**Shipping box with lift-out cassette for 300 mm wafers**

**Who needs it**
Wafer makers and chip plants send wafers between sites and reuse the boxes. Operators wear gloves and work at a crowded cleanroom bench.

**Goals**
- Carries 25 wafers to SEMI M1 (300 x 0.775 mm, 128 g each), spaced 10 mm as in SEMI E1.9.
- In transit nothing touches a wafer more than 10 mm in from its edge.
- The cassette lifts out from above, or by the end that faces the operator. Wafers can be counted by eye.
- All wafers can pass at once into a second, empty cassette.
- On a tool's flat stage the cassette stands on end, wafers level, the lowest 32.4 mm above the stage.
- No loose pieces to put down while loading.
- Worn moving parts can be replaced.

**Targets**
- Closed size: at most 480 wide, 520 deep, 410 mm high.
- Loaded mass: at most 10 kg.
- 100 N on top brings nothing into contact with a wafer.
- Closed, the cassette shifts at most 2 mm any way from its middle position.
- Open, it stays open by itself and leaves the cassette's way up free. Open and empty, it stands on a 10 degree slope.
- Fastenings work with 30 N or less.

**Environment**
- Keeps out dust and light, and breathes in air freight.
- Outside surfaces 10^5 to 10^9 ohms per square, draining to an earthed bench.
- Use at 15 to 30 °C, transport at -20 to 60 °C. Washed between trips in deionised water at up to 60 °C.
- Travels upright, in bought foam and bags that take the drops.

**Business**
- 10,000 a year.
- Factory cost at most 80 US dollars, tooling spread over five years.
- We are a plastics firm with moulding, thermoforming and machining, a toolroom and an assembly room. Suppliers cover sheet metal, wire, turned and headed parts, castings, rubber, foam and standard hardware.

**Design reasoning**

**What the box has to carry**

Twenty-five wafers weigh 25 x 0.128 = 3.2 kg. The other loads are 100 N on the roof, the weight of an open lid, and the pull of the fastenings. Drops belong to the outer packing. Below, x runs across the box, y to the rear and z up from the bench.

**Wafers and layout**

1. **The wafers stand on edge and the box opens at the top.** Lying flat behind a front door, they would rest on the borders of their faces and rub there in transit. Standing, each puts its 1.26 N on two edge seats.

2. **The lid is hinged at the rear.** A lift-off lid is simpler, but it is a loose piece that needs a clean place on the bench.

3. **The rim steps down at the front.** The cassette's end handle has its grip at z = 185 to 215.
   - A level rim at 246 mm would bury the handle.
   - A level rim at 160 mm would move 86 mm of side and rear wall into the lid. That is about 990 x 86 x 3.2 mm, or a quarter of a kilogram more to balance when open.
   - So the joint lies at 160 mm in front and climbs at 75 degrees to 246 mm. A nose 20 mm deep in the front wall makes room for the handle, which would otherwise hit the lid.

4. **Two rear feet keep the open box standing.** The lid weighs about 1.25 kg. At its stop its centre of gravity lies some 140 mm behind the hinge pins, which puts that of the open, empty box at about y = 142, z = 235.
   - The floor's standing rib ends at y = 162. On that alone the box tips at atan(20/235), about 5 degrees.
   - Hollow feet reaching to y = 250 raise this to about 25 degrees, and the depth limit allows them.

**Holding 25 wafers by their edges**

5. **The cassette is one clear polycarbonate moulding.** It lets the operator count wafers and should withstand the wash, which is still to be tested. PEEK would wear better, but 1.9 kg of it would cost more than the whole set may. A dissipative filler would spoil the clarity.

6. **The slots guide above and carry below.**
   - Facing slot bottoms are 303 mm apart at the wafers' centre, so a wafer has 1.5 mm a side. The teeth are 9 mm deep.
   - Lower down the walls curve in to seats 35 degrees below the wafer's centre. Each bears 1.26 / (2 sin 35°) = 1.1 N.
   - A shallow V in each slot wedges the wafer against a flat shelf.

7. **One end is a stage foot, and the top is a transfer joint.** The rear crossbar, wings and fins share one plane, 32.4 mm from the nearest shelf. One top flange has two 5 mm pins, the other two 5.5 mm holes. An empty cassette laid upside down on a full one therefore lines up, and the pair is turned over.

**Keeping the cassette still and the roof off it**

8. **The base centres the cassette and the lid keeps it down.** Its rails rest on two sleepers with 0.8 mm of play a side; with 1 mm, a flange's corner could move about 2.2 mm. Guides with 60 degree ramps catch it from up to 28 mm aside. Four ribs in the roof stop 0.5 mm above its flanges.

9. **The roof is ribbed outside.** The wafers' tops lie 9 to 11 mm under a 3 mm roof. Ribs 12 mm high and 1.8 mm thick, about 48 mm apart, make it some 12 times as stiff as the bare sheet. A plain roof would have to be about 7 mm thick for that, which adds nearly half a kilogram and cools slowly in the mould.

**Dust, air and static**

10. **The rims form a labyrinth with no gasket.** A tongue 4.5 mm high enters a groove 5.5 mm deep, with 0.6 to 0.9 mm a side. It blocks a straight path for dust and light and lets air through. A gasket would seal against the pressure change in flight and be one more thing to wash.

11. **Both shells are static-dissipative polypropylene.** A surface antistatic treatment would wash off. Shut, the lid drains through the rim into the base, and the base into the bench. Open, it drains through the hinges. Their leaves, like the latches, are black, carbon-filled dissipative acetal. Plain acetal has 10^13 ohms per square or more, at least 10,000 times the limit, and would cut the open lid off.

**Moving parts that can be replaced**

12. **Each hinge is two identical acetal leaves, one turned over.** One mould serves all four. Heels on each leaf meet the other leaf at 114 degrees, when the lid's weight is well behind the pins and holds it open. The pin is 6 mm stainless steel.

13. **The latch is an over-centre lever that is its own spring.** A bought steel toggle with a spring costs more and traps wash water.
    - The acetal blade is drawn out 3.5 mm at dead centre and 2.5 mm when locked, 21 degrees further on.
    - The locked pull is estimated at 65 N with acetal of 2.8 GPa, the stiffest grade allowed. In proportion it is about 90 N at dead centre, where the blade sees 6 x 90 x 18 / (37 x 3.2²) = 26 MPa. The grade must yield at 40 MPa or more.
    - The softest grade allowed, 2.0 GPa, pulls with 65 x 2.0 / 2.8 = 46 N. Two such latches, when new, still press the lid down with some seven times its weight.

**Making 10,000 a year**

- **Base and lid:** injection moulded. Thermoforming has cheaper tools but cannot form the tongue, bosses, lugs and cassette seat in one piece. The base parts along its stepped rim, with slides for the latch lugs and rear feet. The lid's groove, ribs and bosses all draw straight.
- **Cassette:** injection moulded on a polished core. The teeth run along the pull, and grooves behind them thin the wall.
- **Leaves, links and levers:** injection moulded, with bores on core pins or slides.
- **Hinge pins:** cold headed, knurled and passivated.
- **Bought:** four grooved pins ISO 8742 3 x 24 and eight 2.9 x 16 tapping screws, all stainless.

**Putting it together**

1. Screw two leaves to the base, from below.
2. Pin each link to its lever, then between the base's lugs.
3. Screw two leaves to the lid.
4. Mesh the leaves and press in the hinge pins.
5. Lower the cassette in, crossbar to the rear.
6. Shut and latch; check latch force, rim fit and resistance.

**Check against the brief**

| Target | Verdict |
|---|---|
| 25 wafers at 10 mm, touched at most 10 mm in | Met: the teeth reach at most 9 mm in from the edge |
| Lowest wafer 32.4 mm above the stage | Met |
| Lift from above or by the near end; count by eye | Met from above and for counting. Missed by the near end, where the hand must also hold about 8.5 N·m of tilt when the cassette is full. On the 30 mm grip that takes about 8.5 / 0.03 = 280 N, so a gloved hand may drop it. The near end needs a second grip for the other hand, some 100 mm higher, which leaves 8.5 / 0.1 = 85 N for each; its place under the lid and its slide in the cassette's mould are to be worked out, and the lift then tested |
| Transfer to a second cassette | To be tested with a moulded pair |
| No loose pieces; replaceable moving parts | Met: hinges unscrew, latch pins drive out |
| Size | Met: 432 x about 467 x 367 mm, over latches, rear feet and roof ribs |
| Mass 10 kg | About 8.4 kg estimated (base 1.8, lid 1.3, cassette 1.9, fittings 0.2, wafers 3.2); to be weighed |
| 100 N on top | Estimated to take 150 N at 20 °C; to be tested. Missed at 60 °C by the same estimate, as polypropylene is then about half as stiff and that becomes about 75 N. The outer ribs must be higher, for which 410 - 367 = 43 mm is free: at 16 mm instead of 12 they make the roof about twice as stiff, which brings back about 150 N before creep. Creep is to be worked out |
| Cassette shift 2 mm | Not shown at 20 °C, as moulding tolerances may use up the last 0.1 mm: by estimate 0.8 mm each way at the cassette's foot, up to about 1.6 mm at the middle of its top if it slides cornerwise and rocks, and about 1.9 mm at a flange's corner if it also twists. Missed at 60 °C, where the last two become about 2.3 and 2.7 mm: polypropylene grows about 0.00004 per degree more than polycarbonate, so the 0.5 mm over the flanges gains 306 x 40 x 0.00004 = 0.5 mm and the cassette rocks twice as far. The roof's ribs need soft tips that stay on the flanges. Their rubber, a hold that survives the wash and a push that the latches can bear at -20 °C are to be worked out; shift and fit must then be checked at -20 and 60 °C |
| Stays open, way up free | Met: the lid rests at 114 degrees, behind the cassette |
| Stands on 10 degrees | About 25 degrees estimated; to be tested, also with the lid falling to its stop |
| Latch 30 N | Opening estimated at 8 to 13 N, by the acetal's stiffness; opening and closing to be tested |
| Dust, light, air freight | To be tested |
| Surface resistance | To be tested on the shells, latches and hinge leaves, all of dissipative plastic |
| Temperatures, washing | To be tested |
| Cost | Not costed: material, moulding, assembly, bought parts and tooling over 50,000 boxes must be priced before release. One leaf mould, springless latches, no gasket and a PC cassette serve it; the dissipative acetal, about 0.15 kg a box, costs more than plain |

**Trade-offs I accept**

- Nothing cushions the wafers. They can rise 9 to 11 mm, so the box must stay upright and the foam must do its work.
- The clear cassette does not drain charge. This stays open: the buyer must say whether ionised air at the benches will do.
- Acetal relaxes, so the latches lose some pull with age. What is left after long trips at 60 °C is to be worked out; if it can't hold the lid down, the blade must be thicker.
- Alkalis and solvents craze the cassette; only neutral detergent is allowed.
- The tooth roots stay up to 6 mm thick and need a long cooling time.
- The base's hinge screws need a bit about 250 mm long.

The model that follows still has one near grip, hard roof ribs and outer ribs of 12 mm. Please don't release it before the second grip, the roof ribs' soft tips and the higher outer ribs are in, and they and the dissipative acetal are tested.

design.py (build123d, millimetres) builds the pieces and their assembly, and ends with product, the parts list, where each made piece names the folder of its shop programs. Its other words: bodies: what moves as one, the first standing still; joins: how the copies of a body hold; joints: a tree, each at 0 in the pose drawn; holds_by: the pair that keeps a setting, or hand, or load; stops: copies that meet at the end of a range; order: each copy with the way it comes from, and how far; show: about six seconds of the product at work; comes_out: pulls right out; prop: only held or worked on; limbs: a latch, tab or flap that bends as part of its piece; carries: the load of its use; yearly: how many are made in a year; spec: the ratings, loads, sizes and flows of such a product.

FILE: design.py
"""Hinged static-dissipative box with an open cassette for 300 mm wafers."""
from functools import cache
from math import atan2, degrees, radians, sin, tan

from build123d import *


WALL, RIB, DRAFT = 3, 2.2, 0.6

# The rim that base and lid share. An inset counts from its outer edge, a lift from its joint face; sections are (inset, lift, radius).
HALF, FRONT, REAR, CORNER_R = 216, -196, 192, 34
LOW, HIGH = 160, 246
STEP_Y, STEP_ANGLE, STEP_LOW_R, STEP_HIGH_R = -110, 75, 26, 22
BAY, BAY_HALF, BAY_ANGLE, BAY_R = 20, 84, 65, (16, 6)
SKIRT, FLANGE, COLLAR = 9, 8.5, 23
BASE_RIM = [(0, -SKIRT), (2.8, -SKIRT), (3.1, -WALL), (10, -WALL), (10, 0), (8.6, 0), (7.9, 4.5, 1), (5.2, 4.5, 1), (4.6, 0), (0.5, 0)]
LID_RIM = [(0, 0), (4, 0), (4.5, 5.5), (8.7, 5.5), (9.3, 0), (12.8, 0, 1), (13.8, COLLAR - WALL), (13.8, COLLAR), (10.3, COLLAR, 2), (9.5, FLANGE), (0.5, FLANGE)]

# Base
BASE_INSET, BASE_DRAFT, BASE_R = 13, 1.5, 10
BASE_WALL = 3.5
FOOT, FOOT_INSET, FOOT_R = 3, 30, 14
SPUR_X, SPUR_WIDTH, SPUR_HEIGHT, SPUR_TOE, SPUR_WALL = 80, 24, 55, 250, 2.5  # the rear feet
FLOOR = FOOT + BASE_WALL
CHIN_TOP, CHIN_SLOPE, CHIN_R = 122, 14, 26
BED, PLAY, RAMP_ANGLE = 38, 0.8, 60  # the cassette's seat
GUIDE_Y, GUIDE_HEIGHT, LEAD_IN = 135, 11, 28
STOP_X, STOP_Z, STOP = 114, 103, 2.2

# Lid: it takes its whole step and length from the base's rim, so that it shuts
ROOF, ROOF_R, LID_INSET, LID_DRAFT = 355, 11, 16.5, 3.1
LID_CORNER_R, LID_BAY_R = 42, (36, -9)
TERRACES, TERRACE_WALL, TERRACE_DRAFT = 5, 3.8, 1.05  # shallow, so that the wall stays even
PLAIN_Y, PLAIN_Z = (-58, 140), 268  # here a slope takes the place of one terrace in the side walls
BAND_Y, BAND_R, BAND_PROUD = (-102, -52, 92), 3.8, 2.4
HOLD_DOWN_Y, HOLD_DOWN_X, HOLD_DOWN_WIDTH, HOLD_DOWN_PLAY = (-132, 118), 136, 3.8, 0.5
ROOF_RIB, ROOF_RIB_HEIGHT, ROOF_RIB_X, ROOF_RIB_Y = 1.8, 12, (-96, -48, 0, 48, 96), (*BAND_Y, -4, 44)
SPRUE_Y, SPRUE_D = BAND_Y[1], 5.5  # its foot stays where two ribs cross

# Wafer 300 (SEMI M1) in wafer slots 300 (SEMI E1.9). Each slot has a flat shelf toward the H-bar, and a V in its bottom that wedges
# a standing wafer against the shelf; a lying wafer that is clear of the V can be lifted 3 mm.
WAFER_D, WAFER_T, WAFER_NOTCH, WAFER_Z = 300, 0.775, 1, 192
SLOTS, PITCH, SLOT_R, SLOT_WIDTH, TOOTH, SEAT_TOOTH, FLANK = 25, 10, 152.5, 4, 9, 6.5, 15
VEE, VEE_LAND, VEE_ANGLE = 1.5, 0.5, 23
SIDE_WALL, CREST, GROOVE_ROOT, GROOVE_FLANKS = 4.5, 3, (2.6, -1.5), (18, 50)
ARC_ANGLE, SEAT_ANGLE, SPREAD = 7, 35, 1  # over the arc the slots widen by SPREAD degrees, which drafts their flanks
ARC_Z = WAFER_Z + (SLOT_R - WAFER_D / 2 - (WAFER_T - VEE_LAND) * tan(radians(VEE_ANGLE))) / sin(radians(SEAT_ANGLE))
SHELF_Y = [(k - (SLOTS - 1) / 2) * PITCH + SLOT_WIDTH / 2 for k in range(SLOTS)]
SLOT_TILT = Pos(0, 0, WAFER_Z) * Rot(-DRAFT, 0, 0) * Pos(0, 0, -WAFER_Z)  # the shelves lie parallel to the H-bar's drafted face

# Cassette
TOP, END, END_WALL = 344, 156, 4
DECK, DECK_X, DECK_R, DECK_END, POST_X = 3.5, 182, 10, END - 0.5, 143
RAIL_X, RAIL, WINDOW_X, NOTCH = 87, 4.4, 83.5, 6
RECESS, PANEL_Z, WING_Z = 5, (154, 303), 330
BAR_Z, BAR_HALF, BAR_WING_Z = (WAFER_Z - 50, WAFER_Z), 72, 295
FIN_X, FIN_Z, FIN, FIN_R = 166, 193, 4.8, 5
TRANSFER_X, TRANSFER_Y, TRANSFER_D, TRANSFER_HEIGHT = 160, 143, 5, 5.5
GRIP_Z, GRIP_OUT, GRIP_HALF, GRIP_HEIGHT, GRIP_FLARE = 200, 32, (78, 58), 30, (17, 7)

# Hinges
AXIS_Y, AXIS_Z, OPEN = REAR + 9, HIGH + 2.5, 114
HINGE_X, KNUCKLE, KNUCKLE_D, END_PLAY = 132, 20, 14.5, 0.5
PIN_D, PIN_LENGTH, HEAD_D, HEAD, HEAD_SINK, KNURL_D, KNURL_LENGTH, BORE = 6, 75, 8, 2.5, 2, 6.3, 12, 6.2
LEAF, LEAF_TOE, LEAF_FOOT, FOOT_X = 3.6, 20, 35.5, -2.5
HEEL, HEEL_X = 23, (FOOT_X - KNUCKLE, FOOT_X + KNUCKLE)
LEG, LEG_X, LEG_LEAN, LEG_PAD = 52, 25, 3.8, 10
BUTTRESS, BUTTRESS_ROOT = 3.3, -35
SEAT = HIGH + COLLAR - AXIS_Z
SCREW_X, SCREW_Y, SCREW_D, SCREW_LENGTH = (FOOT_X - 12, FOOT_X + 12), -13.5, 2.9, 16
BOSS_D, PILOT_D, PILOT_DEPTH, CLEAR_D = 7, 2.3, 14, 3.2

# Latches. The lever's sections are (along, outward, radius) from its pin.
LATCH_X, LUG_GAP, LUG, LUG_R, PIVOT_Y, PIVOT_Z = 147, 17, 3, 5.5, -202.5, 120.5
LINK, LINK_WIDTH, LINK_WEB, EYE_R = 22, 16.4, 4, 4.5
PIVOT_D, PIVOT_LENGTH, PIVOT_GRIP, PIVOT_BORE = 3, 24, 0.1, 3.3
LEVER_WIDTH, CHEEK_X, CHEEK, HANG = 38, 13, 3, 232.7
DEAD_CENTRE, LOCKED = -9, 12  # the link's swing toward the wall
HOOK, FLEX, CLAW = (70, 15.8), (25, 23.5), -8
BLADE_OUT = [(-12.5, CLAW), (-12, 17, 12), (50, 31.2, 6), (73.4, 22, 3), (73.6, 11)]
BLADE_IN = [(70.1, 11), (69.95, 19.7, 0.8), (49.7, 27.6, 3), (-9, 14.8, 9), (-9.5, CLAW)]
GUSSET = [(-10.5, 2), (-3, 2), (3, -2), (23, 23), (-2, 17.5), (-8, 14), (-10.5, 8)]
PIN_BOSS = [(-4.3, 16.5), (-4, -6, 3.5), (4, -6, 3.5), (4.3, 19)]
KEEPER, CATCH = [(0.6, FLANGE - 1), (0.8, 13.9, 1), (3.8, 12.1), (4, FLANGE - 1)], (2, 13.1)  # the hook bears at CATCH


def slope(angle):
    return tan(radians(angle))


def turned(point, angle):
    return Vector(point).rotate(Axis.Z, angle)


def shape(corners):
    """A face through corners (u, v), or (u, v, radius) where they are round."""
    with BuildSketch() as sketch:
        Polygon(*[c[:2] for c in corners])
        for u, v, radius in (c for c in corners if len(c) == 3):
            fillet(sketch.vertices().sort_by_distance((u, v, 0))[0], radius)
    return sketch.face()


def both_sides(corners):
    return [*corners, *[(-c[0], *c[1:]) for c in reversed(corners)]]


def prism(corners, plane=Plane.YZ, half=300):
    with BuildPart() as part:
        extrude(plane * shape(corners), half, both=True)
    return part.part


def tapered(corners, start, end, angle):
    """A solid that has its corners at height start and narrows by angle toward height end."""
    face = Pos(0, 0, start) * shape(corners)
    with BuildPart() as part:
        extrude(face if face.normal_at().Z * (end - start) > 0 else -face, abs(end - start), taper=angle)
    return part.part


def lofted(outline, *heights):
    """A solid through the corners that outline(z) gives at each height."""
    return Solid.make_loft([Pos(0, 0, z) * shape(outline(z)).outer_wire() for z in heights], ruled=True)


def plate(corners, x, thickness, z, angle):
    """An upright plate at x that has its thickness at height z, and thins upward by angle a side (downward if negative)."""
    ends = min(c[1] for c in corners) - 1, max(c[1] for c in corners) + 1
    wedge = both_sides([(thickness / 2 - (h - z) * slope(angle), h) for h in ends])
    return Pos(x, 0, 0) * (prism(corners) & prism(wedge, Plane.XZ))


# ---- The stepped rim

def rim_corners(inset, corner=CORNER_R, bay=BAY_R):
    """The right half in plan: the bay's nose and root, then the front and rear corners."""
    nose = BAY_HALF - inset * slope(BAY_ANGLE / 2)
    return [(nose, FRONT - BAY + inset, bay[0] - inset), (nose + BAY / slope(BAY_ANGLE), FRONT + inset, bay[1] + inset),
            (HALF - inset, FRONT + inset, corner - inset), (HALF - inset, REAR - inset, corner - inset)]


def step_corners(lift):
    y = STEP_Y - lift * slope(STEP_ANGLE / 2)
    return [(y - (HIGH - LOW) / slope(STEP_ANGLE), LOW + lift, STEP_LOW_R - lift), (y, HIGH + lift, STEP_HIGH_R + lift)]


def above(lift):
    """All that lies over the joint face, lifted."""
    return prism([(-300, LOW + lift), *step_corners(lift), (300, HIGH + lift), (300, 500), (-300, 500)])


def shelf(inset, lift):
    """A stepped plate, one wall thick, that ties a rim to its shell."""
    return (prism(both_sides(rim_corners(inset)), Plane.XY, ROOF) & above(lift - WALL)) - above(lift)


def rim(section):
    *front, rear = rim_corners(0)
    corners = [(x, y, LOW, r) for x, y, r in front] + [(HALF, *c) for c in step_corners(0)] + [(*rear[:2], HIGH, rear[2])]
    start = (0, FRONT - BAY, LOW)
    with BuildPart() as part:
        with BuildLine():
            FilletPolyline(start, *[c[:3] for c in corners], (0, REAR, HIGH), radius=[c[3] for c in corners])
        sweep(Pos(start) * (Plane.YZ * shape(section)))
        mirror(about=Plane.YZ)
    return part.part


def leaf_face(depth, behind=0):
    """A point on the front of a hinge leaf, or behind it, at a depth under the axis."""
    return behind - KNUCKLE_D / 2 - depth * slope(LEG_LEAN), -depth


def hinge_seat(rim_depth, reach, length):
    """About the hinge's axis: two screw bosses with ribs to the wall for a leaf's foot, and two buttresses for its legs."""
    with BuildPart() as seat:
        with BuildSketch(Plane.XY.offset(-SEAT)):
            with Locations(*[(x, SCREW_Y) for x in SCREW_X]):
                Circle(BOSS_D / 2)
                Rectangle(RIB, reach, align=(Align.CENTER, Align.MAX))
        extrude(amount=SEAT - rim_depth, taper=-DRAFT)
        with Locations(*[(x, SCREW_Y, -SEAT) for x in SCREW_X]):
            Hole(PILOT_D / 2, PILOT_DEPTH)
        corners = [(REAR - AXIS_Y - 0.6, -rim_depth), leaf_face(LEG - LEG_PAD), leaf_face(LEG), (BUTTRESS_ROOT, -length),
                   (BUTTRESS_ROOT, 1 - SEAT), (SCREW_Y - reach, 1 - SEAT), (SCREW_Y - reach, -rim_depth)]
        add([plate(corners, x, BUTTRESS, -rim_depth, -DRAFT) for x in HEEL_X])
    return seat.part


HINGES = [Pos(x, AXIS_Y, AXIS_Z) for x in (-HINGE_X, HINGE_X)]
TURNED_OVER = Rot(0, 180, 0)
LUG_FRONT = [(FRONT, LOW - SKIRT), (PIVOT_Y - LUG_R, PIVOT_Z + 2), (PIVOT_Y - LUG_R + 0.1, PIVOT_Z - LUG_R, LUG_R)]


# ---- Base

def base_inset(z):
    return BASE_INSET + (HIGH - z) * slope(BASE_DRAFT)


def tub(wall):
    """The base's body with the chin under the bay, less a wall all round."""
    top = HIGH + 5
    (x, y, r), _, *corners = rim_corners(base_inset(top) + wall, bay=(CHIN_R, 0))
    with BuildPart() as part:
        add(tapered(both_sides([(x, y, r), (x + 2 * BAY / slope(BAY_ANGLE), y + 2 * BAY)]), top, FLOOR, BASE_DRAFT))
        split(bisect_by=Plane((0, FRONT - BAY + base_inset(CHIN_TOP) + wall, CHIN_TOP), z_dir=(0, 1, slope(CHIN_SLOPE))))
        add(tapered(both_sides(corners), top, FOOT + wall, BASE_DRAFT))
        fillet(part.edges().group_by(Axis.Z)[0], BASE_R - wall)
    return part.part


def spur(wall):
    """A rear foot, less a wall. It reaches back under the open lid, so that the empty box stands when the lid falls to its stop."""
    root, toe, half = REAR - FOOT_INSET - 1 - wall, SPUR_TOE - wall, SPUR_WIDTH / 2 - wall
    plan = both_sides([(half, root), (half - 1, toe, 6 - wall)])
    side = [(root, 0), (SPUR_TOE, 0), (SPUR_TOE, 8 - wall), (REAR - base_inset(0), SPUR_HEIGHT - wall), (root, SPUR_HEIGHT - wall)]
    return tapered(plan, 0, SPUR_HEIGHT, DRAFT) & prism(side)


def behind_spur():
    """The room over a rear foot, which a slide forms; the rim's skirt is left out there."""
    front, top = REAR - FOOT_INSET - 1, HIGH - WALL
    plan = both_sides([(SPUR_WIDTH / 2 + 3, front), (SPUR_WIDTH / 2 + 10, 300)])
    return prism(plan, Plane.XY) & prism([(front, 0), (300, 0), (300, top + 2), (front, top)])


def cassette_seat():
    """The right half: a sleeper under the rail's ends, two guides beside it, and a stop before each end wall. Guides and stops rise in ramps."""
    x, face, z = RAIL_X + RAIL / 2, RAIL_X + RAIL + PLAY, BED + GUIDE_HEIGHT
    guide = [(x, FLOOR), (x, BED), (face, BED), (face + 0.1, z), (face + LEAD_IN, z + LEAD_IN * slope(RAMP_ANGLE), 0.5), (face + LEAD_IN + 1.5, FLOOR)]
    sleeper = both_sides([(GUIDE_Y + 11, FLOOR), (GUIDE_Y + 10, BED), (GUIDE_Y - 60, BED), (GUIDE_Y - 80, BED - 10)])
    ribs = [plate(sleeper, x, RIB, BED, DRAFT)]
    ribs += [Rot(0, 0, -90) * plate(guide, y, RIB + 0.4, BED, DRAFT) for y in (-GUIDE_Y, GUIDE_Y)]
    wing = RECESS * (POST_X - STOP_X) / (POST_X - RAIL_X)
    for way, rim_y, gap in ((-1, -FRONT, PLAY - wing), (1, REAR, PLAY)):
        wall = [rim_y - base_inset(h) - BASE_WALL + 1 for h in (FLOOR, LOW)]
        top = STOP_Z + (wall[1] - end_y(STOP_Z) - gap) * slope(RAMP_ANGLE)
        stop = [(end_y(FLOOR) + gap, FLOOR), (end_y(STOP_Z) + gap, STOP_Z), (wall[1], top), (wall[0], FLOOR)]
        ribs.append(plate([(way * y, h) for y, h in stop], STOP_X, STOP, STOP_Z, DRAFT - 0.1))
    return ribs


SPURS = [Pos(x, 0, 0) for x in (-SPUR_X, SPUR_X)]


@cache
def make_base():
    with BuildPart() as base:
        add(shelf(7, 0))
        add(rim(BASE_RIM))
        with Locations(*SPURS):
            add(behind_spur(), mode=Mode.SUBTRACT)
            add(spur(0) - spur(SPUR_WALL))
        add(tub(0) - above(0))
        # latch lugs
        back = FRONT + base_inset(0)
        lug = [(FRONT + 2, LOW - 1), (FRONT + 2, LOW - SKIRT), *LUG_FRONT, (back, PIVOT_Z - LUG_R), (back, LOW - 1)]
        add([plate(lug, x + side * (LUG_GAP + LUG) / 2, LUG, PIVOT_Z, -DRAFT) for x in (-LATCH_X, LATCH_X) for side in (-1, 1)])
        with Locations(*[(x, PIVOT_Y, PIVOT_Z) for x in (-LATCH_X, LATCH_X)]):
            Cylinder(PIVOT_BORE / 2, 2 * LUG_GAP, rotation=(0, 90, 0), mode=Mode.SUBTRACT)
        with Locations(*HINGES):
            add(hinge_seat(AXIS_Z - HIGH + 1, 11, 145))
        add(tub(BASE_WALL), mode=Mode.SUBTRACT)
        # foot: a standing rib all round
        middle, width, length = Pos(0, (FRONT + REAR) / 2, FOOT), 2 * (HALF - FOOT_INSET), REAR - FRONT - 2 * FOOT_INSET
        with BuildSketch(middle):
            RectangleRounded(width, length, FOOT_R)
            RectangleRounded(width - 2 * RIB, length - 2 * RIB, FOOT_R - RIB, mode=Mode.SUBTRACT)
        extrude(amount=-FOOT)
        with BuildSketch(middle):
            Rectangle(width - RIB, RIB)
            Rectangle(RIB, length - RIB)
            Circle(WALL)
        extrude(amount=-FOOT / 2)
        seat = cassette_seat()
        add([*seat, *[rib.mirror(Plane.YZ) for rib in seat]])
    return base.part


# ---- Lid, drawn shut on the base

LEDGE_Z = LOW + COLLAR - WALL


def lid_inset(z):
    return LID_INSET + (z - LEDGE_Z) * slope(LID_DRAFT)


def lid_outline(z, wall=0):
    return both_sides(rim_corners(lid_inset(z) + wall, LID_CORNER_R, LID_BAY_R))


def lid_room():
    """The lid's inside, which narrows in terraces toward the roof, less the four ribs that keep the cassette's flanges down."""
    rise = (ROOF - WALL - LEDGE_Z) / TERRACES
    with BuildPart() as room:
        for z in (LEDGE_Z + k * rise for k in range(TERRACES)):
            add(tapered(lid_outline(z, TERRACE_WALL), z - 1, z + rise, TERRACE_DRAFT))
        fillet(room.edges().group_by(Axis.Z)[-1], ROOF_R - WALL)
        step = LEDGE_Z + 3 * rise
        x = HALF - lid_inset(step) - TERRACE_WALL - slope(TERRACE_DRAFT)
        wedge = prism([(x, step), (x + 2, PLAIN_Z), (x + 2, step)], Plane.XZ.offset(-sum(PLAIN_Y) / 2), (PLAIN_Y[1] - PLAIN_Y[0]) / 2)
        add([wedge, wedge.mirror(Plane.YZ)], mode=Mode.SUBTRACT)
        with BuildSketch(Plane.XY.offset(ROOF - WALL)):
            with Locations(*[(side * (HOLD_DOWN_X + HALF) / 2, y) for side in (-1, 1) for y in HOLD_DOWN_Y]):
                SlotOverall(HALF - HOLD_DOWN_X, HOLD_DOWN_WIDTH)
        extrude(amount=TOP + HOLD_DOWN_PLAY - (ROOF - WALL), taper=3, mode=Mode.SUBTRACT)
    return room.part


def band():
    """A rounded rib that runs up both sides and sinks into the roof."""
    sunk = BAND_R - BAND_PROUD
    with BuildPart() as part:
        with BuildLine(Plane.XZ) as path:
            FilletPolyline(*both_sides([(HALF - lid_inset(z) - sunk, z) for z in (LEDGE_Z, ROOF - BAND_R - 0.3)]), radius=BAND_R + 1)
        with BuildSketch(Plane(path.line @ 0, x_dir=(0, 1, 0), z_dir=path.line % 0)):
            Circle(BAND_R)
        sweep()
    return part.part


def roof_rib(at, start, end):
    """A rib on the roof at x = at, between two edges of the rim; it runs out into the roof's rounding."""
    inset, low, high = lid_inset(ROOF) + ROOF_R / 2, ROOF - WALL + 0.5, ROOF + ROOF_RIB_HEIGHT
    run = inset + high - low
    return plate([(start + inset, low), (start + run, high, 10), (end - run, high, 10), (end - inset, low)], at, ROOF_RIB, ROOF, DRAFT)


@cache
def make_lid():
    with BuildPart() as lid:
        add(tapered(lid_outline(LOW), LOW, ROOF, LID_DRAFT))
        fillet(lid.edges().group_by(Axis.Z)[-1], ROOF_R)
        with Locations(*[(0, y) for y in BAND_Y]):
            add(band())
        # a grid of ribs keeps the roof off the wafers under a hand or a second box
        add([roof_rib(x, FRONT - BAY * (abs(x) < BAY_HALF), REAR) for x in ROOF_RIB_X])
        add([Rot(0, 0, 90) * roof_rib(y, -HALF, HALF) for y in ROOF_RIB_Y])
        with BuildSketch(Pos(0, SPRUE_Y, ROOF)):
            Circle(SPRUE_D / 2)
        extrude(amount=ROOF_RIB_HEIGHT, taper=2)
        add(above(COLLAR - WALL), mode=Mode.INTERSECT)
        add(shelf(13, COLLAR))
        with Locations(*[place * TURNED_OVER for place in HINGES]):
            add(hinge_seat(HIGH + FLANGE - 1 - AXIS_Z, 8, 94))
        add(lid_room(), mode=Mode.SUBTRACT)
        add(rim(LID_RIM))
        with Locations((-LATCH_X, FRONT, LOW), (LATCH_X, FRONT, LOW)):
            add(prism(KEEPER, half=LEVER_WIDTH / 2))
    return lid.part


# ---- Cassette, drawn in its place in the base

def rail_x(z):
    return RAIL_X + (z - BED) * slope(DRAFT)


def end_y(z):
    return END - (TOP - z) * slope(DRAFT)


UPWARD = Vector(slope(DRAFT), 0, 1)


def side_line(out, seat_out):
    """A line out from the slots' bottoms: it follows the wafer's edge, and ends in the seat that bears the wafer."""
    upper, lower = (turned((SLOT_R + r, 0), -angle) + (0, ARC_Z) for r, angle in ((out, ARC_ANGLE), (seat_out, SEAT_ANGLE)))
    with BuildLine() as line:
        RadiusArc(upper, lower, SLOT_R + out)
        PolarLine(lower, 70, -90 - SEAT_ANGLE)
    return Plane.XZ * line.wire()


def trough(side, rail, end):
    """The cassette's body: side mm out from the teeth's tips, rail mm out from the rails' inner faces, end mm in from its ends."""
    def plan(z):
        x, y = rail_x(z), end_y(z) - end
        return both_sides([(x, RECESS - y), (x + POST_X - rail_x(TOP), -y), (HALF, -y), (HALF, y)])

    line = side_line(side - TOOTH, side - SEAT_TOOTH)
    top = line @ 0 + UPWARD * (TOP - WAFER_Z + 20)
    with BuildPart() as part:
        closing = Wire.make_polygon([line @ 1, (0, 0, (line @ 1).Z), (0, 0, top.Z), top, line @ 0], close=False)
        extrude(SLOT_TILT * Face(Wire([*line.edges(), *closing.edges()])), END + 5, both=True)
        mirror(about=Plane.YZ)
        add(prism(both_sides([(rail_x(z) + rail, z) for z in (BED, TOP)]), Plane.XZ))
        add(lofted(plan, BED, TOP), mode=Mode.INTERSECT)
    return part.part


def strips(section, places):
    """Strips that follow a slot on both sides. section(spread): corners (toward the H-bar, out) from the foot of a shelf, where the slot is so much wider."""
    line, height = side_line(0, 0), TOP - WAFER_Z + 20
    start = Plane(line @ 0, x_dir=(0, 1, 0), z_dir=line % 0)
    low, high = start * shape(section(0)), Pos(UPWARD * height) * (start * shape(section(height * slope(SPREAD))))
    with BuildPart() as pair:
        sweep(low, line)
        loft([low, high], ruled=True)
        mirror(about=Plane.YZ)
    return [SLOT_TILT * Pos(0, y, 0) * strip for strip in pair.solids() for y in places]


def slot(spread):
    land, width, depth = -VEE_LAND - spread, -SLOT_WIDTH - spread, TOOTH + 1
    return [(0, -depth), (0, 0), (land, 0), (width, -VEE), (width - (depth - VEE) * slope(FLANK), -depth)]


def groove(spread):
    """The groove behind a tooth, which keeps the wall even."""
    back, front = (slope(angle) for angle in GROOVE_FLANKS)
    rise = spread / (back + front)
    y, out = GROOVE_ROOT[0] - rise * back, GROOVE_ROOT[1] + rise
    depth = CREST + 0.5 - out
    return [(y, out), (y - depth * back, out + depth), (y + depth * front, out + depth)]


def panel(spread):
    """The wall behind all the slots, from the last shelf forward."""
    root, front = SIDE_WALL - TOOTH - 0.5, SHELF_Y[0] - SHELF_Y[-1] - SLOT_WIDTH - spread
    return [(WALL, root), (WALL - 1, CREST), (front, CREST), (front - WALL - 1, root)]


def bar_recess(wall, top):
    """Up to height top, the H-bar's web stands back from the end face."""
    def plan(z):
        x, y = BAR_HALF + (BAR_Z[0] - z) * slope(DRAFT), end_y(z) - wall
        return both_sides([(x, y - RECESS), (x + 3 * RECESS, y + RECESS)])

    return lofted(plan, BED - 1, top)


@cache
def cassette_room():
    nose = (side_line(-TOOTH, -SEAT_TOOTH) @ 0).X + (TOP - WAFER_Z) * slope(DRAFT)
    with BuildPart() as room:
        add(trough(0, 0, END_WALL))
        add(bar_recess(END_WALL, BAR_Z[1] + 1), mode=Mode.SUBTRACT)
        add(prism(both_sides([(nose - 2, TOP - 22), (nose + 0.5, TOP - 7, 15), (nose + 7, TOP + 1)]), Plane.XZ, SHELF_Y[-1] - SLOT_WIDTH / 2))  # the teeth's round noses
        add(strips(slot, SHELF_Y))
    return room.part


def dips():
    """What is open over the front panel and over the H-bar."""
    return [prism(both_sides([(rail_x(low), low), (POST_X, wing), (POST_X + 0.5, TOP)]), Plane.XZ.offset(way * END), 20)
            for way, low, wing in ((1, PANEL_Z[1], WING_Z), (-1, BAR_Z[1], BAR_WING_Z))]


def panel_draft():
    """What lies before the front panel over the handle's web: from there the panel thins toward its top."""
    return lofted(lambda z: both_sides([(rail_x(z), -HALF), (rail_x(z), RECESS - end_y(GRIP_Z) + (z - GRIP_Z) * slope(DRAFT))]), GRIP_Z, TOP)


def handle():
    """A frame with a middle rib and a level web."""
    root = RECESS - end_y(GRIP_Z) + 2
    front, top, bottom = root - 2 - GRIP_OUT, GRIP_Z + GRIP_HEIGHT / 2, GRIP_Z - GRIP_HEIGHT / 2
    with BuildPart() as part:
        with BuildSketch(Plane.XY.offset(GRIP_Z)):
            add(shape(both_sides([(GRIP_HALF[1], front, 4), (GRIP_HALF[0], root)])))
        extrude(amount=40, both=True, taper=DRAFT)
        add(prism([(front - 1, bottom), (root + 1, bottom - GRIP_FLARE[0]), (root + 1, top + GRIP_FLARE[1]), (front - 1, top)]), mode=Mode.INTERSECT)
        pocket = [(WALL / 2, root + 1), (WALL / 2, front + WALL), (GRIP_HALF[1] - WALL / 2, front + WALL, 1.5), (GRIP_HALF[0] - WALL, root + 1)]
        for way in (-1, 1):
            half = tapered(pocket, GRIP_Z + way * 40, GRIP_Z + way * WALL / 2, DRAFT)
            add([half, half.mirror(Plane.YZ)], mode=Mode.SUBTRACT)
    return part.part


@cache
def make_cassette():
    with BuildPart() as cassette:
        add(strips(panel, SHELF_Y[-1:]))
        add(strips(groove, SHELF_Y[:-1]), mode=Mode.SUBTRACT)
        add(trough(SIDE_WALL, RAIL, 0))
        # the crossbar over the recess, the wings and the rear fins lie in one plane, on which the cassette stands in a tool
        add([panel_draft(), bar_recess(0, BAR_Z[1] - END_WALL)], mode=Mode.SUBTRACT)
        add(handle())
        # corner fins and top flanges
        fin = tapered([(POST_X + 1, END - FIN), (FIN_X + 1, END - FIN), (FIN_X + 1, END), (POST_X + 1, END)], TOP, FIN_Z, DRAFT)
        fin &= prism([(POST_X, FIN_Z), (FIN_X - 2, FIN_Z, FIN_R), (FIN_X, TOP), (POST_X, TOP)], Plane.XZ)
        for piece in (fin, fin.mirror(Plane.XZ)):
            add([piece, piece.mirror(Plane.YZ)])
        split(bisect_by=Plane.XY.offset(TOP - DECK), keep=Keep.BOTTOM)
        deck = tapered([(POST_X - 1, -DECK_END), (DECK_X, -DECK_END, DECK_R), (DECK_X, DECK_END, DECK_R), (POST_X - 1, DECK_END)], TOP - DECK, TOP, 2)
        add([deck, deck.mirror(Plane.YZ)])
        add([cassette_room(), *dips()], mode=Mode.SUBTRACT)
        # windows under the panel and under the H-bar, and the rails' positioning notches
        for way, z in ((1, PANEL_Z[0]), (-1, BAR_Z[0])):
            add(prism(both_sides([(WINDOW_X + z * slope(DRAFT), 0), (WINDOW_X, z)]), Plane.XZ.offset(way * END), 20), mode=Mode.SUBTRACT)
        add(prism(both_sides([(1, BED + NOTCH), (1 + NOTCH, BED)])), mode=Mode.SUBTRACT)
        # transfer pins on the left, their holes on the right
        with Locations(*[(-TRANSFER_X, y, TOP) for y in (-TRANSFER_Y, TRANSFER_Y)]):
            Cone(TRANSFER_D / 2, TRANSFER_D / 2 - 0.5, TRANSFER_HEIGHT, align=(Align.CENTER, Align.CENTER, Align.MIN))
        fillet(cassette.edges().group_by(Axis.Z)[-1], 1.5)
        with Locations(*[(TRANSFER_X, y, TOP) for y in (-TRANSFER_Y, TRANSFER_Y)]):
            Hole(TRANSFER_D / 2 + 0.25, DECK)
    return cassette.part


def make_wafer():
    with BuildPart() as wafer:
        with BuildSketch(Plane.XZ):
            Circle(WAFER_D / 2)
            with Locations((0, -WAFER_D / 2 - WAFER_NOTCH)):
                RegularPolygon(2 * WAFER_NOTCH, 4, mode=Mode.SUBTRACT)
        extrude(amount=WAFER_T / 2, both=True)
    return wafer.part


# ---- Hinge: two like leaves about the x axis, one of them turned over

def leaf_gaps():
    """Room for the other leaf's knuckles."""
    low = -KNUCKLE_D / 2 - 0.5
    return [plate([(-10, low), (10, low), (10, 10), (-10, 10)], x * KNUCKLE, KNUCKLE + END_PLAY, low, -DRAFT) for x in (-0.5, 1.5)]


SOLE = -SEAT - LEAF
HEEL_FACE = [tuple(turned((y, -z), -OPEN))[:2] for y, z in (leaf_face(0, LEAF), leaf_face(HEEL, LEAF))]


def between_legs():
    return plate([(-60, SOLE), (5, SOLE), (5, -2 * LEG), (-60, -2 * LEG)], FOOT_X, LEAF_FOOT, SOLE, DRAFT)


@cache
def make_leaf():
    """The open lid pulls on the screws in its foot and presses its legs on the buttresses."""
    with BuildPart() as leaf:
        add(prism([leaf_face(0), leaf_face(LEG), leaf_face(LEG, LEAF), leaf_face(0, LEAF)]))
        add(prism(both_sides([(LEG_X, -LEG), (LEG_X + 1, SOLE), (2 * KNUCKLE - 1, 0)]), Plane.XZ), mode=Mode.INTERSECT)
        add(between_legs(), mode=Mode.SUBTRACT)
        add(plate([(-LEAF_TOE, SOLE), leaf_face(-SOLE, 1), leaf_face(SEAT, 1), (0.1 - LEAF_TOE, -SEAT)], FOOT_X, LEAF_FOOT, SOLE, DRAFT))
        Cylinder(KNUCKLE_D / 2, 4 * KNUCKLE, rotation=(0, 90, 0))
        add(leaf_gaps(), mode=Mode.SUBTRACT)
        # heels, which brace the legs, and on which the other leaf stops when the lid is open
        y, z = HEEL_FACE[1]
        add([plate([*HEEL_FACE, (y - 0.1, z - 3), leaf_face(LEG, LEAF + 1), leaf_face(LEG, 1), leaf_face(0, 2)], x, WALL, 0, -DRAFT) for x in HEEL_X])
        with Locations(Plane.YZ.offset(-2 * KNUCKLE).rotated((0, 0, 180))):
            CounterBoreHole(BORE / 2, HEAD_D / 2 + 0.2, HEAD_SINK, 4 * KNUCKLE)
        with Locations(*[(x, SCREW_Y, -SEAT) for x in SCREW_X]):
            Hole(CLEAR_D / 2, LEAF)
    return leaf.part


PIN_PROFILE = [(0, HEAD), (HEAD_D / 2 - 2, HEAD), (HEAD_D / 2, HEAD - 1), (HEAD_D / 2, 0), (KNURL_D / 2, 0), (KNURL_D / 2, -KNURL_LENGTH),
               (PIN_D / 2, -KNURL_LENGTH - 0.5), (PIN_D / 2, 0.8 - PIN_LENGTH), (PIN_D / 2 - 0.5, -PIN_LENGTH), (0, -PIN_LENGTH)]


def make_hinge_pin():
    """Knurled under its head, so that it is fast in the first knuckle only."""
    with BuildPart() as pin:  # the knurl is drawn as its blank, and its crests rise to 6.5
        with BuildSketch(Plane.XZ):
            Polygon(*PIN_PROFILE)
        revolve()
    return pin.part


# ---- Over-centre latch

def hooked(swing):
    """The lever's angle and its blade's bend, with the hook on the keeper and the link swung toward the wall."""
    reach = Vector(FRONT, LOW) + CATCH - Vector(PIVOT_Y, PIVOT_Z) - turned((0, -LINK), swing)
    for bend in (k / 10 for k in range(150)):
        hook = Vector(FLEX) + turned(Vector(HOOK) - FLEX, bend)
        if hook.length > reach.length + 0.1:
            return degrees(atan2(reach.Y, reach.X) - atan2(hook.Y, hook.X)), bend


def make_link():
    """It hangs from its upper pin, which lies along z; the lower pin is at -y."""
    with BuildPart() as link:
        with BuildSketch():
            with Locations((0, 0), (0, -LINK)):
                Circle(EYE_R)
            with Locations((0, -LINK / 2)):
                Rectangle(LINK_WEB, LINK)
            fillet(vertices().filter_by(lambda v: abs(abs(v.X) - LINK_WEB / 2) < 0.01), 1.5)
        extrude(amount=LINK_WIDTH / 2, both=True, taper=DRAFT)
        with Locations((0, 0), (0, -LINK)):
            Hole(PIVOT_D / 2)
    return link.part


def claw_gap():
    return plate([(-14, CLAW - 1), (-8, CLAW - 1), (-8, 6), (-14, 6)], 0, LUG_GAP, 6, DRAFT)


def boss_pockets():
    """They core the pin's bosses out from the blade's outer face."""
    pocket = tapered(both_sides([(1.9, -2.1, 1), (1.9, 2.1, 1)]), 22, 4, DRAFT)
    return [Pos(side * (CHEEK_X - 0.5), 0, 0) * pocket for side in (-1, 1)]


@cache
def make_lever():
    with BuildPart() as lever:
        add(plate([*BLADE_OUT, *BLADE_IN], 0, LEVER_WIDTH, CLAW, DRAFT))
        add(claw_gap(), mode=Mode.SUBTRACT)
        # gussets that pass outside the lugs, a boss on each for the pin, and a web between the bosses
        width = CHEEK_X + CHEEK + 0.5 - LUG_GAP / 2
        for side in (-1, 1):
            add(plate(GUSSET, side * (CHEEK_X + CHEEK / 2), CHEEK, 20, -DRAFT))
            add(plate(PIN_BOSS, side * (LUG_GAP + width) / 2, width, 0, -DRAFT))
        add(prism(both_sides([(1.1, EYE_R + 1), (1.3, 18)]), half=CHEEK_X))
        add(boss_pockets(), mode=Mode.SUBTRACT)
        # the nose that stops on the link, past dead centre
        y, z, _ = turned((LINK / 2, LINK_WEB / 2 + 3), 90 + LOCKED - hooked(LOCKED)[0])
        add(plate([(y - 3.2, 19.5), (y - 3, z - 3, 2.9), (y + 3, z - 3, 2.9), (y + 3.2, 20.5)], 0, WALL, 20, -DRAFT))
        Cylinder(PIVOT_BORE / 2, LEVER_WIDTH, rotation=(0, 90, 0), mode=Mode.SUBTRACT)
    return lever.part


# ---- Bought parts

def make_pivot():
    """Centre-grooved pin ISO 8742, along x: it is fast in the link, and its smooth ends turn in the lugs or the lever."""
    with BuildPart() as pin:
        Cylinder(PIVOT_D / 2, PIVOT_LENGTH, rotation=(0, 90, 0))
        chamfer(pin.edges().filter_by(GeomType.CIRCLE), 0.3)
        Cylinder((PIVOT_D + PIVOT_GRIP) / 2, PIVOT_LENGTH / 3, rotation=(0, 90, 0))  # its three ridges, as a collar
    return pin.part


def make_screw():
    with BuildPart() as screw:
        with BuildSketch(Plane.XZ):
            Polygon((0, 2.4), (1.8, 2.4), (2.75, 1.4), (2.75, 0), (SCREW_D / 2, 0), (SCREW_D / 2, 2.3 - SCREW_LENGTH), (0.3, -SCREW_LENGTH), (0, -SCREW_LENGTH))
        revolve()
    return screw.part


opened = Pos(0, AXIS_Y, AXIS_Z) * Rot(-OPEN, 0, 0) * Pos(0, -AXIS_Y, -AXIS_Z)
lid_leaves = [opened * place * TURNED_OVER for place in HINGES]
pivots = [Pos(x, PIVOT_Y, PIVOT_Z) for x in (-LATCH_X, LATCH_X)]
levers = [place * Pos(0, 0, -LINK) * Rot(HANG, 0, 0) for place in pivots]

if __name__ == "__main__":
    wafer, pin, link, pivot, screw = make_wafer(), make_hinge_pin(), make_link(), make_pivot(), make_screw()
    assembly = Compound(children=[
        Location() * make_base(),  # Base-1
        opened * make_lid(),  # Lid-1
        Location() * make_cassette(),  # Cassette-1
        *[SLOT_TILT * Pos(0, y - WAFER_T / 2, WAFER_Z) * wafer for y in SHELF_Y[2::2]],  # Wafer
        *[place * make_leaf() for place in HINGES + lid_leaves],  # Hinge leaf
        *[place * Pos(HEAD_SINK - 2 * KNUCKLE, 0, 0) * Rot(0, -90, 0) * pin for place in lid_leaves],  # Hinge pin
        *[place * Pos(x, SCREW_Y, SOLE) * Rot(180, 0, 0) * screw for place in HINGES + lid_leaves for x in SCREW_X],  # Screw
        *[place * Plane.YZ.location * link for place in pivots],  # Latch link
        *[place * make_lever() for place in levers],  # Latch lever
        *[place * pivot for place in pivots + levers],  # Latch pin
    ])


def copies(name, first, last):
    return [f"{name}-{k}" for k in range(first, last + 1)]


def latches(swing, angle, bend=0):
    """Both latches: the link's swing, the lever's angle from +y, and the blade's bend."""
    return {f"{joint} {k}": round(value, 1) for k in (1, 2) for joint, value in (("link", swing), ("lever", angle - HANG - swing), ("blade", bend))}


X, UP = [1, 0, 0], [0, 0, 1]
wafers = copies("Wafer", 1, SLOTS // 2)
product = {
    "name": "Wafer shipping box with cassette, 300 mm",
    "yearly": 10000,
    "pieces": {
        "Base": {"folder": "base", "material": "PP ESD", "finish": "#2a2a2b plastic"},
        "Lid": {"folder": "lid", "material": "PP ESD", "finish": "#2a2a2b plastic"},
        "Cassette": {"folder": "cassette", "material": "PC", "finish": "clear"},
        "Hinge leaf": {"folder": "hinge_leaf", "material": "acetal (POM) ESD", "finish": "#2a2a2b plastic"},
        "Hinge pin": {"folder": "hinge_pin", "material": "stainless steel 304", "finish": "stainless steel"},
        "Latch link": {"folder": "latch_link", "material": "acetal (POM) ESD", "finish": "#2a2a2b plastic"},
        "Latch lever": {"folder": "latch_lever", "material": "acetal (POM) ESD", "finish": "#2a2a2b plastic"},
        "Latch pin": {"bought": "grooved pin ISO 8742 3x24", "material": "stainless steel 304", "finish": "stainless steel"},
        "Screw": {"bought": "TAPPING 2.9x16", "material": "stainless steel 304", "finish": "stainless steel"},
        "Wafer": {"bought": "silicon wafer 300 x 0.775", "material": "silicon", "finish": "polished silicon", "grams": 128, "prop": True},
    },
    "bodies": {
        "base": ["Base-1"],
        "lid": ["Lid-1", *copies("Hinge leaf", 3, 4), *copies("Hinge pin", 1, 2), *copies("Screw", 5, 8)],
        "cassette": ["Cassette-1", *wafers],
        **{f"link {k}": [f"Latch link-{k}", f"Latch pin-{k}", f"Latch pin-{k + 2}"] for k in (1, 2)},
        **{f"lever {k}": [f"Latch lever-{k}"] for k in (1, 2)},
    },
    "joins": [
        *[[f"Hinge pin-{k}", f"Hinge leaf-{k + 2}", "press"] for k in (1, 2)],
        *[[f"Latch pin-{pin}", f"Latch link-{k}", "press"] for k in (1, 2) for pin in (k, k + 2)],
        *[[name, "Cassette-1", "rests"] for name in wafers],  # by their weight alone, so the box travels upright
    ],
    "joints": [
        {"name": "lid", "type": "hinge", "on": "base", "moves": "lid", "at": [0, AXIS_Y, AXIS_Z], "axis": X, "range": [0, OPEN], "holds_by": "hand"},
        # the seat's guides hold the cassette only over its lowest 11 mm, and above that the hand does
        {"name": "lift", "type": "slide", "on": "base", "moves": "cassette", "at": [0, 0, BED], "axis": UP, "range": [0, HIGH + 10], "comes_out": True},
        # open, the latches hang free; shut, the bent blade holds each past dead centre with its nose on the link
        *[{"name": f"link {k}", "type": "hinge", "on": "base", "moves": f"link {k}", "at": place.position, "axis": X,
           "range": [-157, LOCKED], "holds_by": "hand"} for k, place in enumerate(pivots, 1)],
        *[{"name": f"lever {k}", "type": "hinge", "on": f"link {k}", "moves": f"lever {k}", "at": place.position, "axis": X,
           "range": [round(hooked(LOCKED)[0] - HANG - LOCKED, 1), 29], "holds_by": "hand"} for k, place in enumerate(levers, 1)],
    ],
    "limbs": [{"name": f"blade {k}", "of": f"Latch lever-{k}", "box": [[-20, FLEX[0], 0], [20, 80, 35]], "at": (place * Pos(0, *FLEX)).position, "axis": X, "range": [0, hooked(DEAD_CENTRE)[1]]}
              for k, place in enumerate(levers, 1)],
    "stops": [
        {"joint": "lid", "at": 0, "between": ["Hinge leaf-4", "Hinge leaf-2"]},
        {"joint": "lid", "at": OPEN, "between": ["Lid-1", "Base-1"]},
        {"joint": "lift", "at": 0, "between": ["Cassette-1", "Base-1"]},
    ],
    "order": [
        {"put": ["Base-1"]},
        {"put": copies("Hinge leaf", 1, 2), "from": [0, 1, 0], "travel": 40},
        {"put": copies("Screw", 1, 4), "from": [0, 0, -1], "travel": 30},
        *[step for k, side in ((1, -1), (2, 1)) for step in (
            {"group": f"latch {k}", "steps": [
                {"put": [f"Latch lever-{k}"]},
                {"put": [f"Latch link-{k}"], "from": [0, -1, 1], "travel": 40},
                {"put": [f"Latch pin-{k + 2}"], "from": [-1, 0, 0], "travel": 40}]},
            {"put": [f"@latch {k}"], "from": [0, -1, -0.3], "travel": 50},
            {"put": [f"Latch pin-{k}"], "from": [side, 0, 0], "travel": 40})],
        {"group": "lid", "steps": [
            {"put": ["Lid-1"]},
            {"put": copies("Hinge leaf", 3, 4), "from": [0, *tuple(turned((1, 0), -OPEN))[:2]], "travel": 40},
            {"put": copies("Screw", 5, 8), "from": [0, *tuple(turned((0, 1), -OPEN))[:2]], "travel": 30}]},
        {"put": ["@lid"], "from": [0, 1, 1], "travel": 60},
        {"put": copies("Hinge pin", 1, 2), "path": [[85, 0, 0], [0, 150, -50]]},
        {"put": ["Cassette-1"], "from": UP, "travel": HIGH + 10},
        {"put": wafers, "from": SLOT_TILT.z_axis.direction, "travel": 310},
    ],
    "show": [
        {"move": {"lift": 150}, "seconds": 1},
        {"move": {"lift": 0}, "seconds": 1},
        {"move": {"lid": OPEN}, "seconds": 1.5},
        {"move": latches(-60, 110), "seconds": 0.8},
        *[{"move": latches(swing, *hooked(swing)), "seconds": 0.2, "steady": True} for swing in (-47, -34, -22, DEAD_CENTRE, 2, LOCKED)],
    ],
    "carries": [{"on": ["Cassette-1"], "newtons": 32}],  # 25 wafers
    "spec": {
        "wafer": 300, "range_c": [-20, 60],
        "mates": [["Cassette-1", "wafer slots 300"], ["Wafer-1", "wafer 300"]],
    },
}
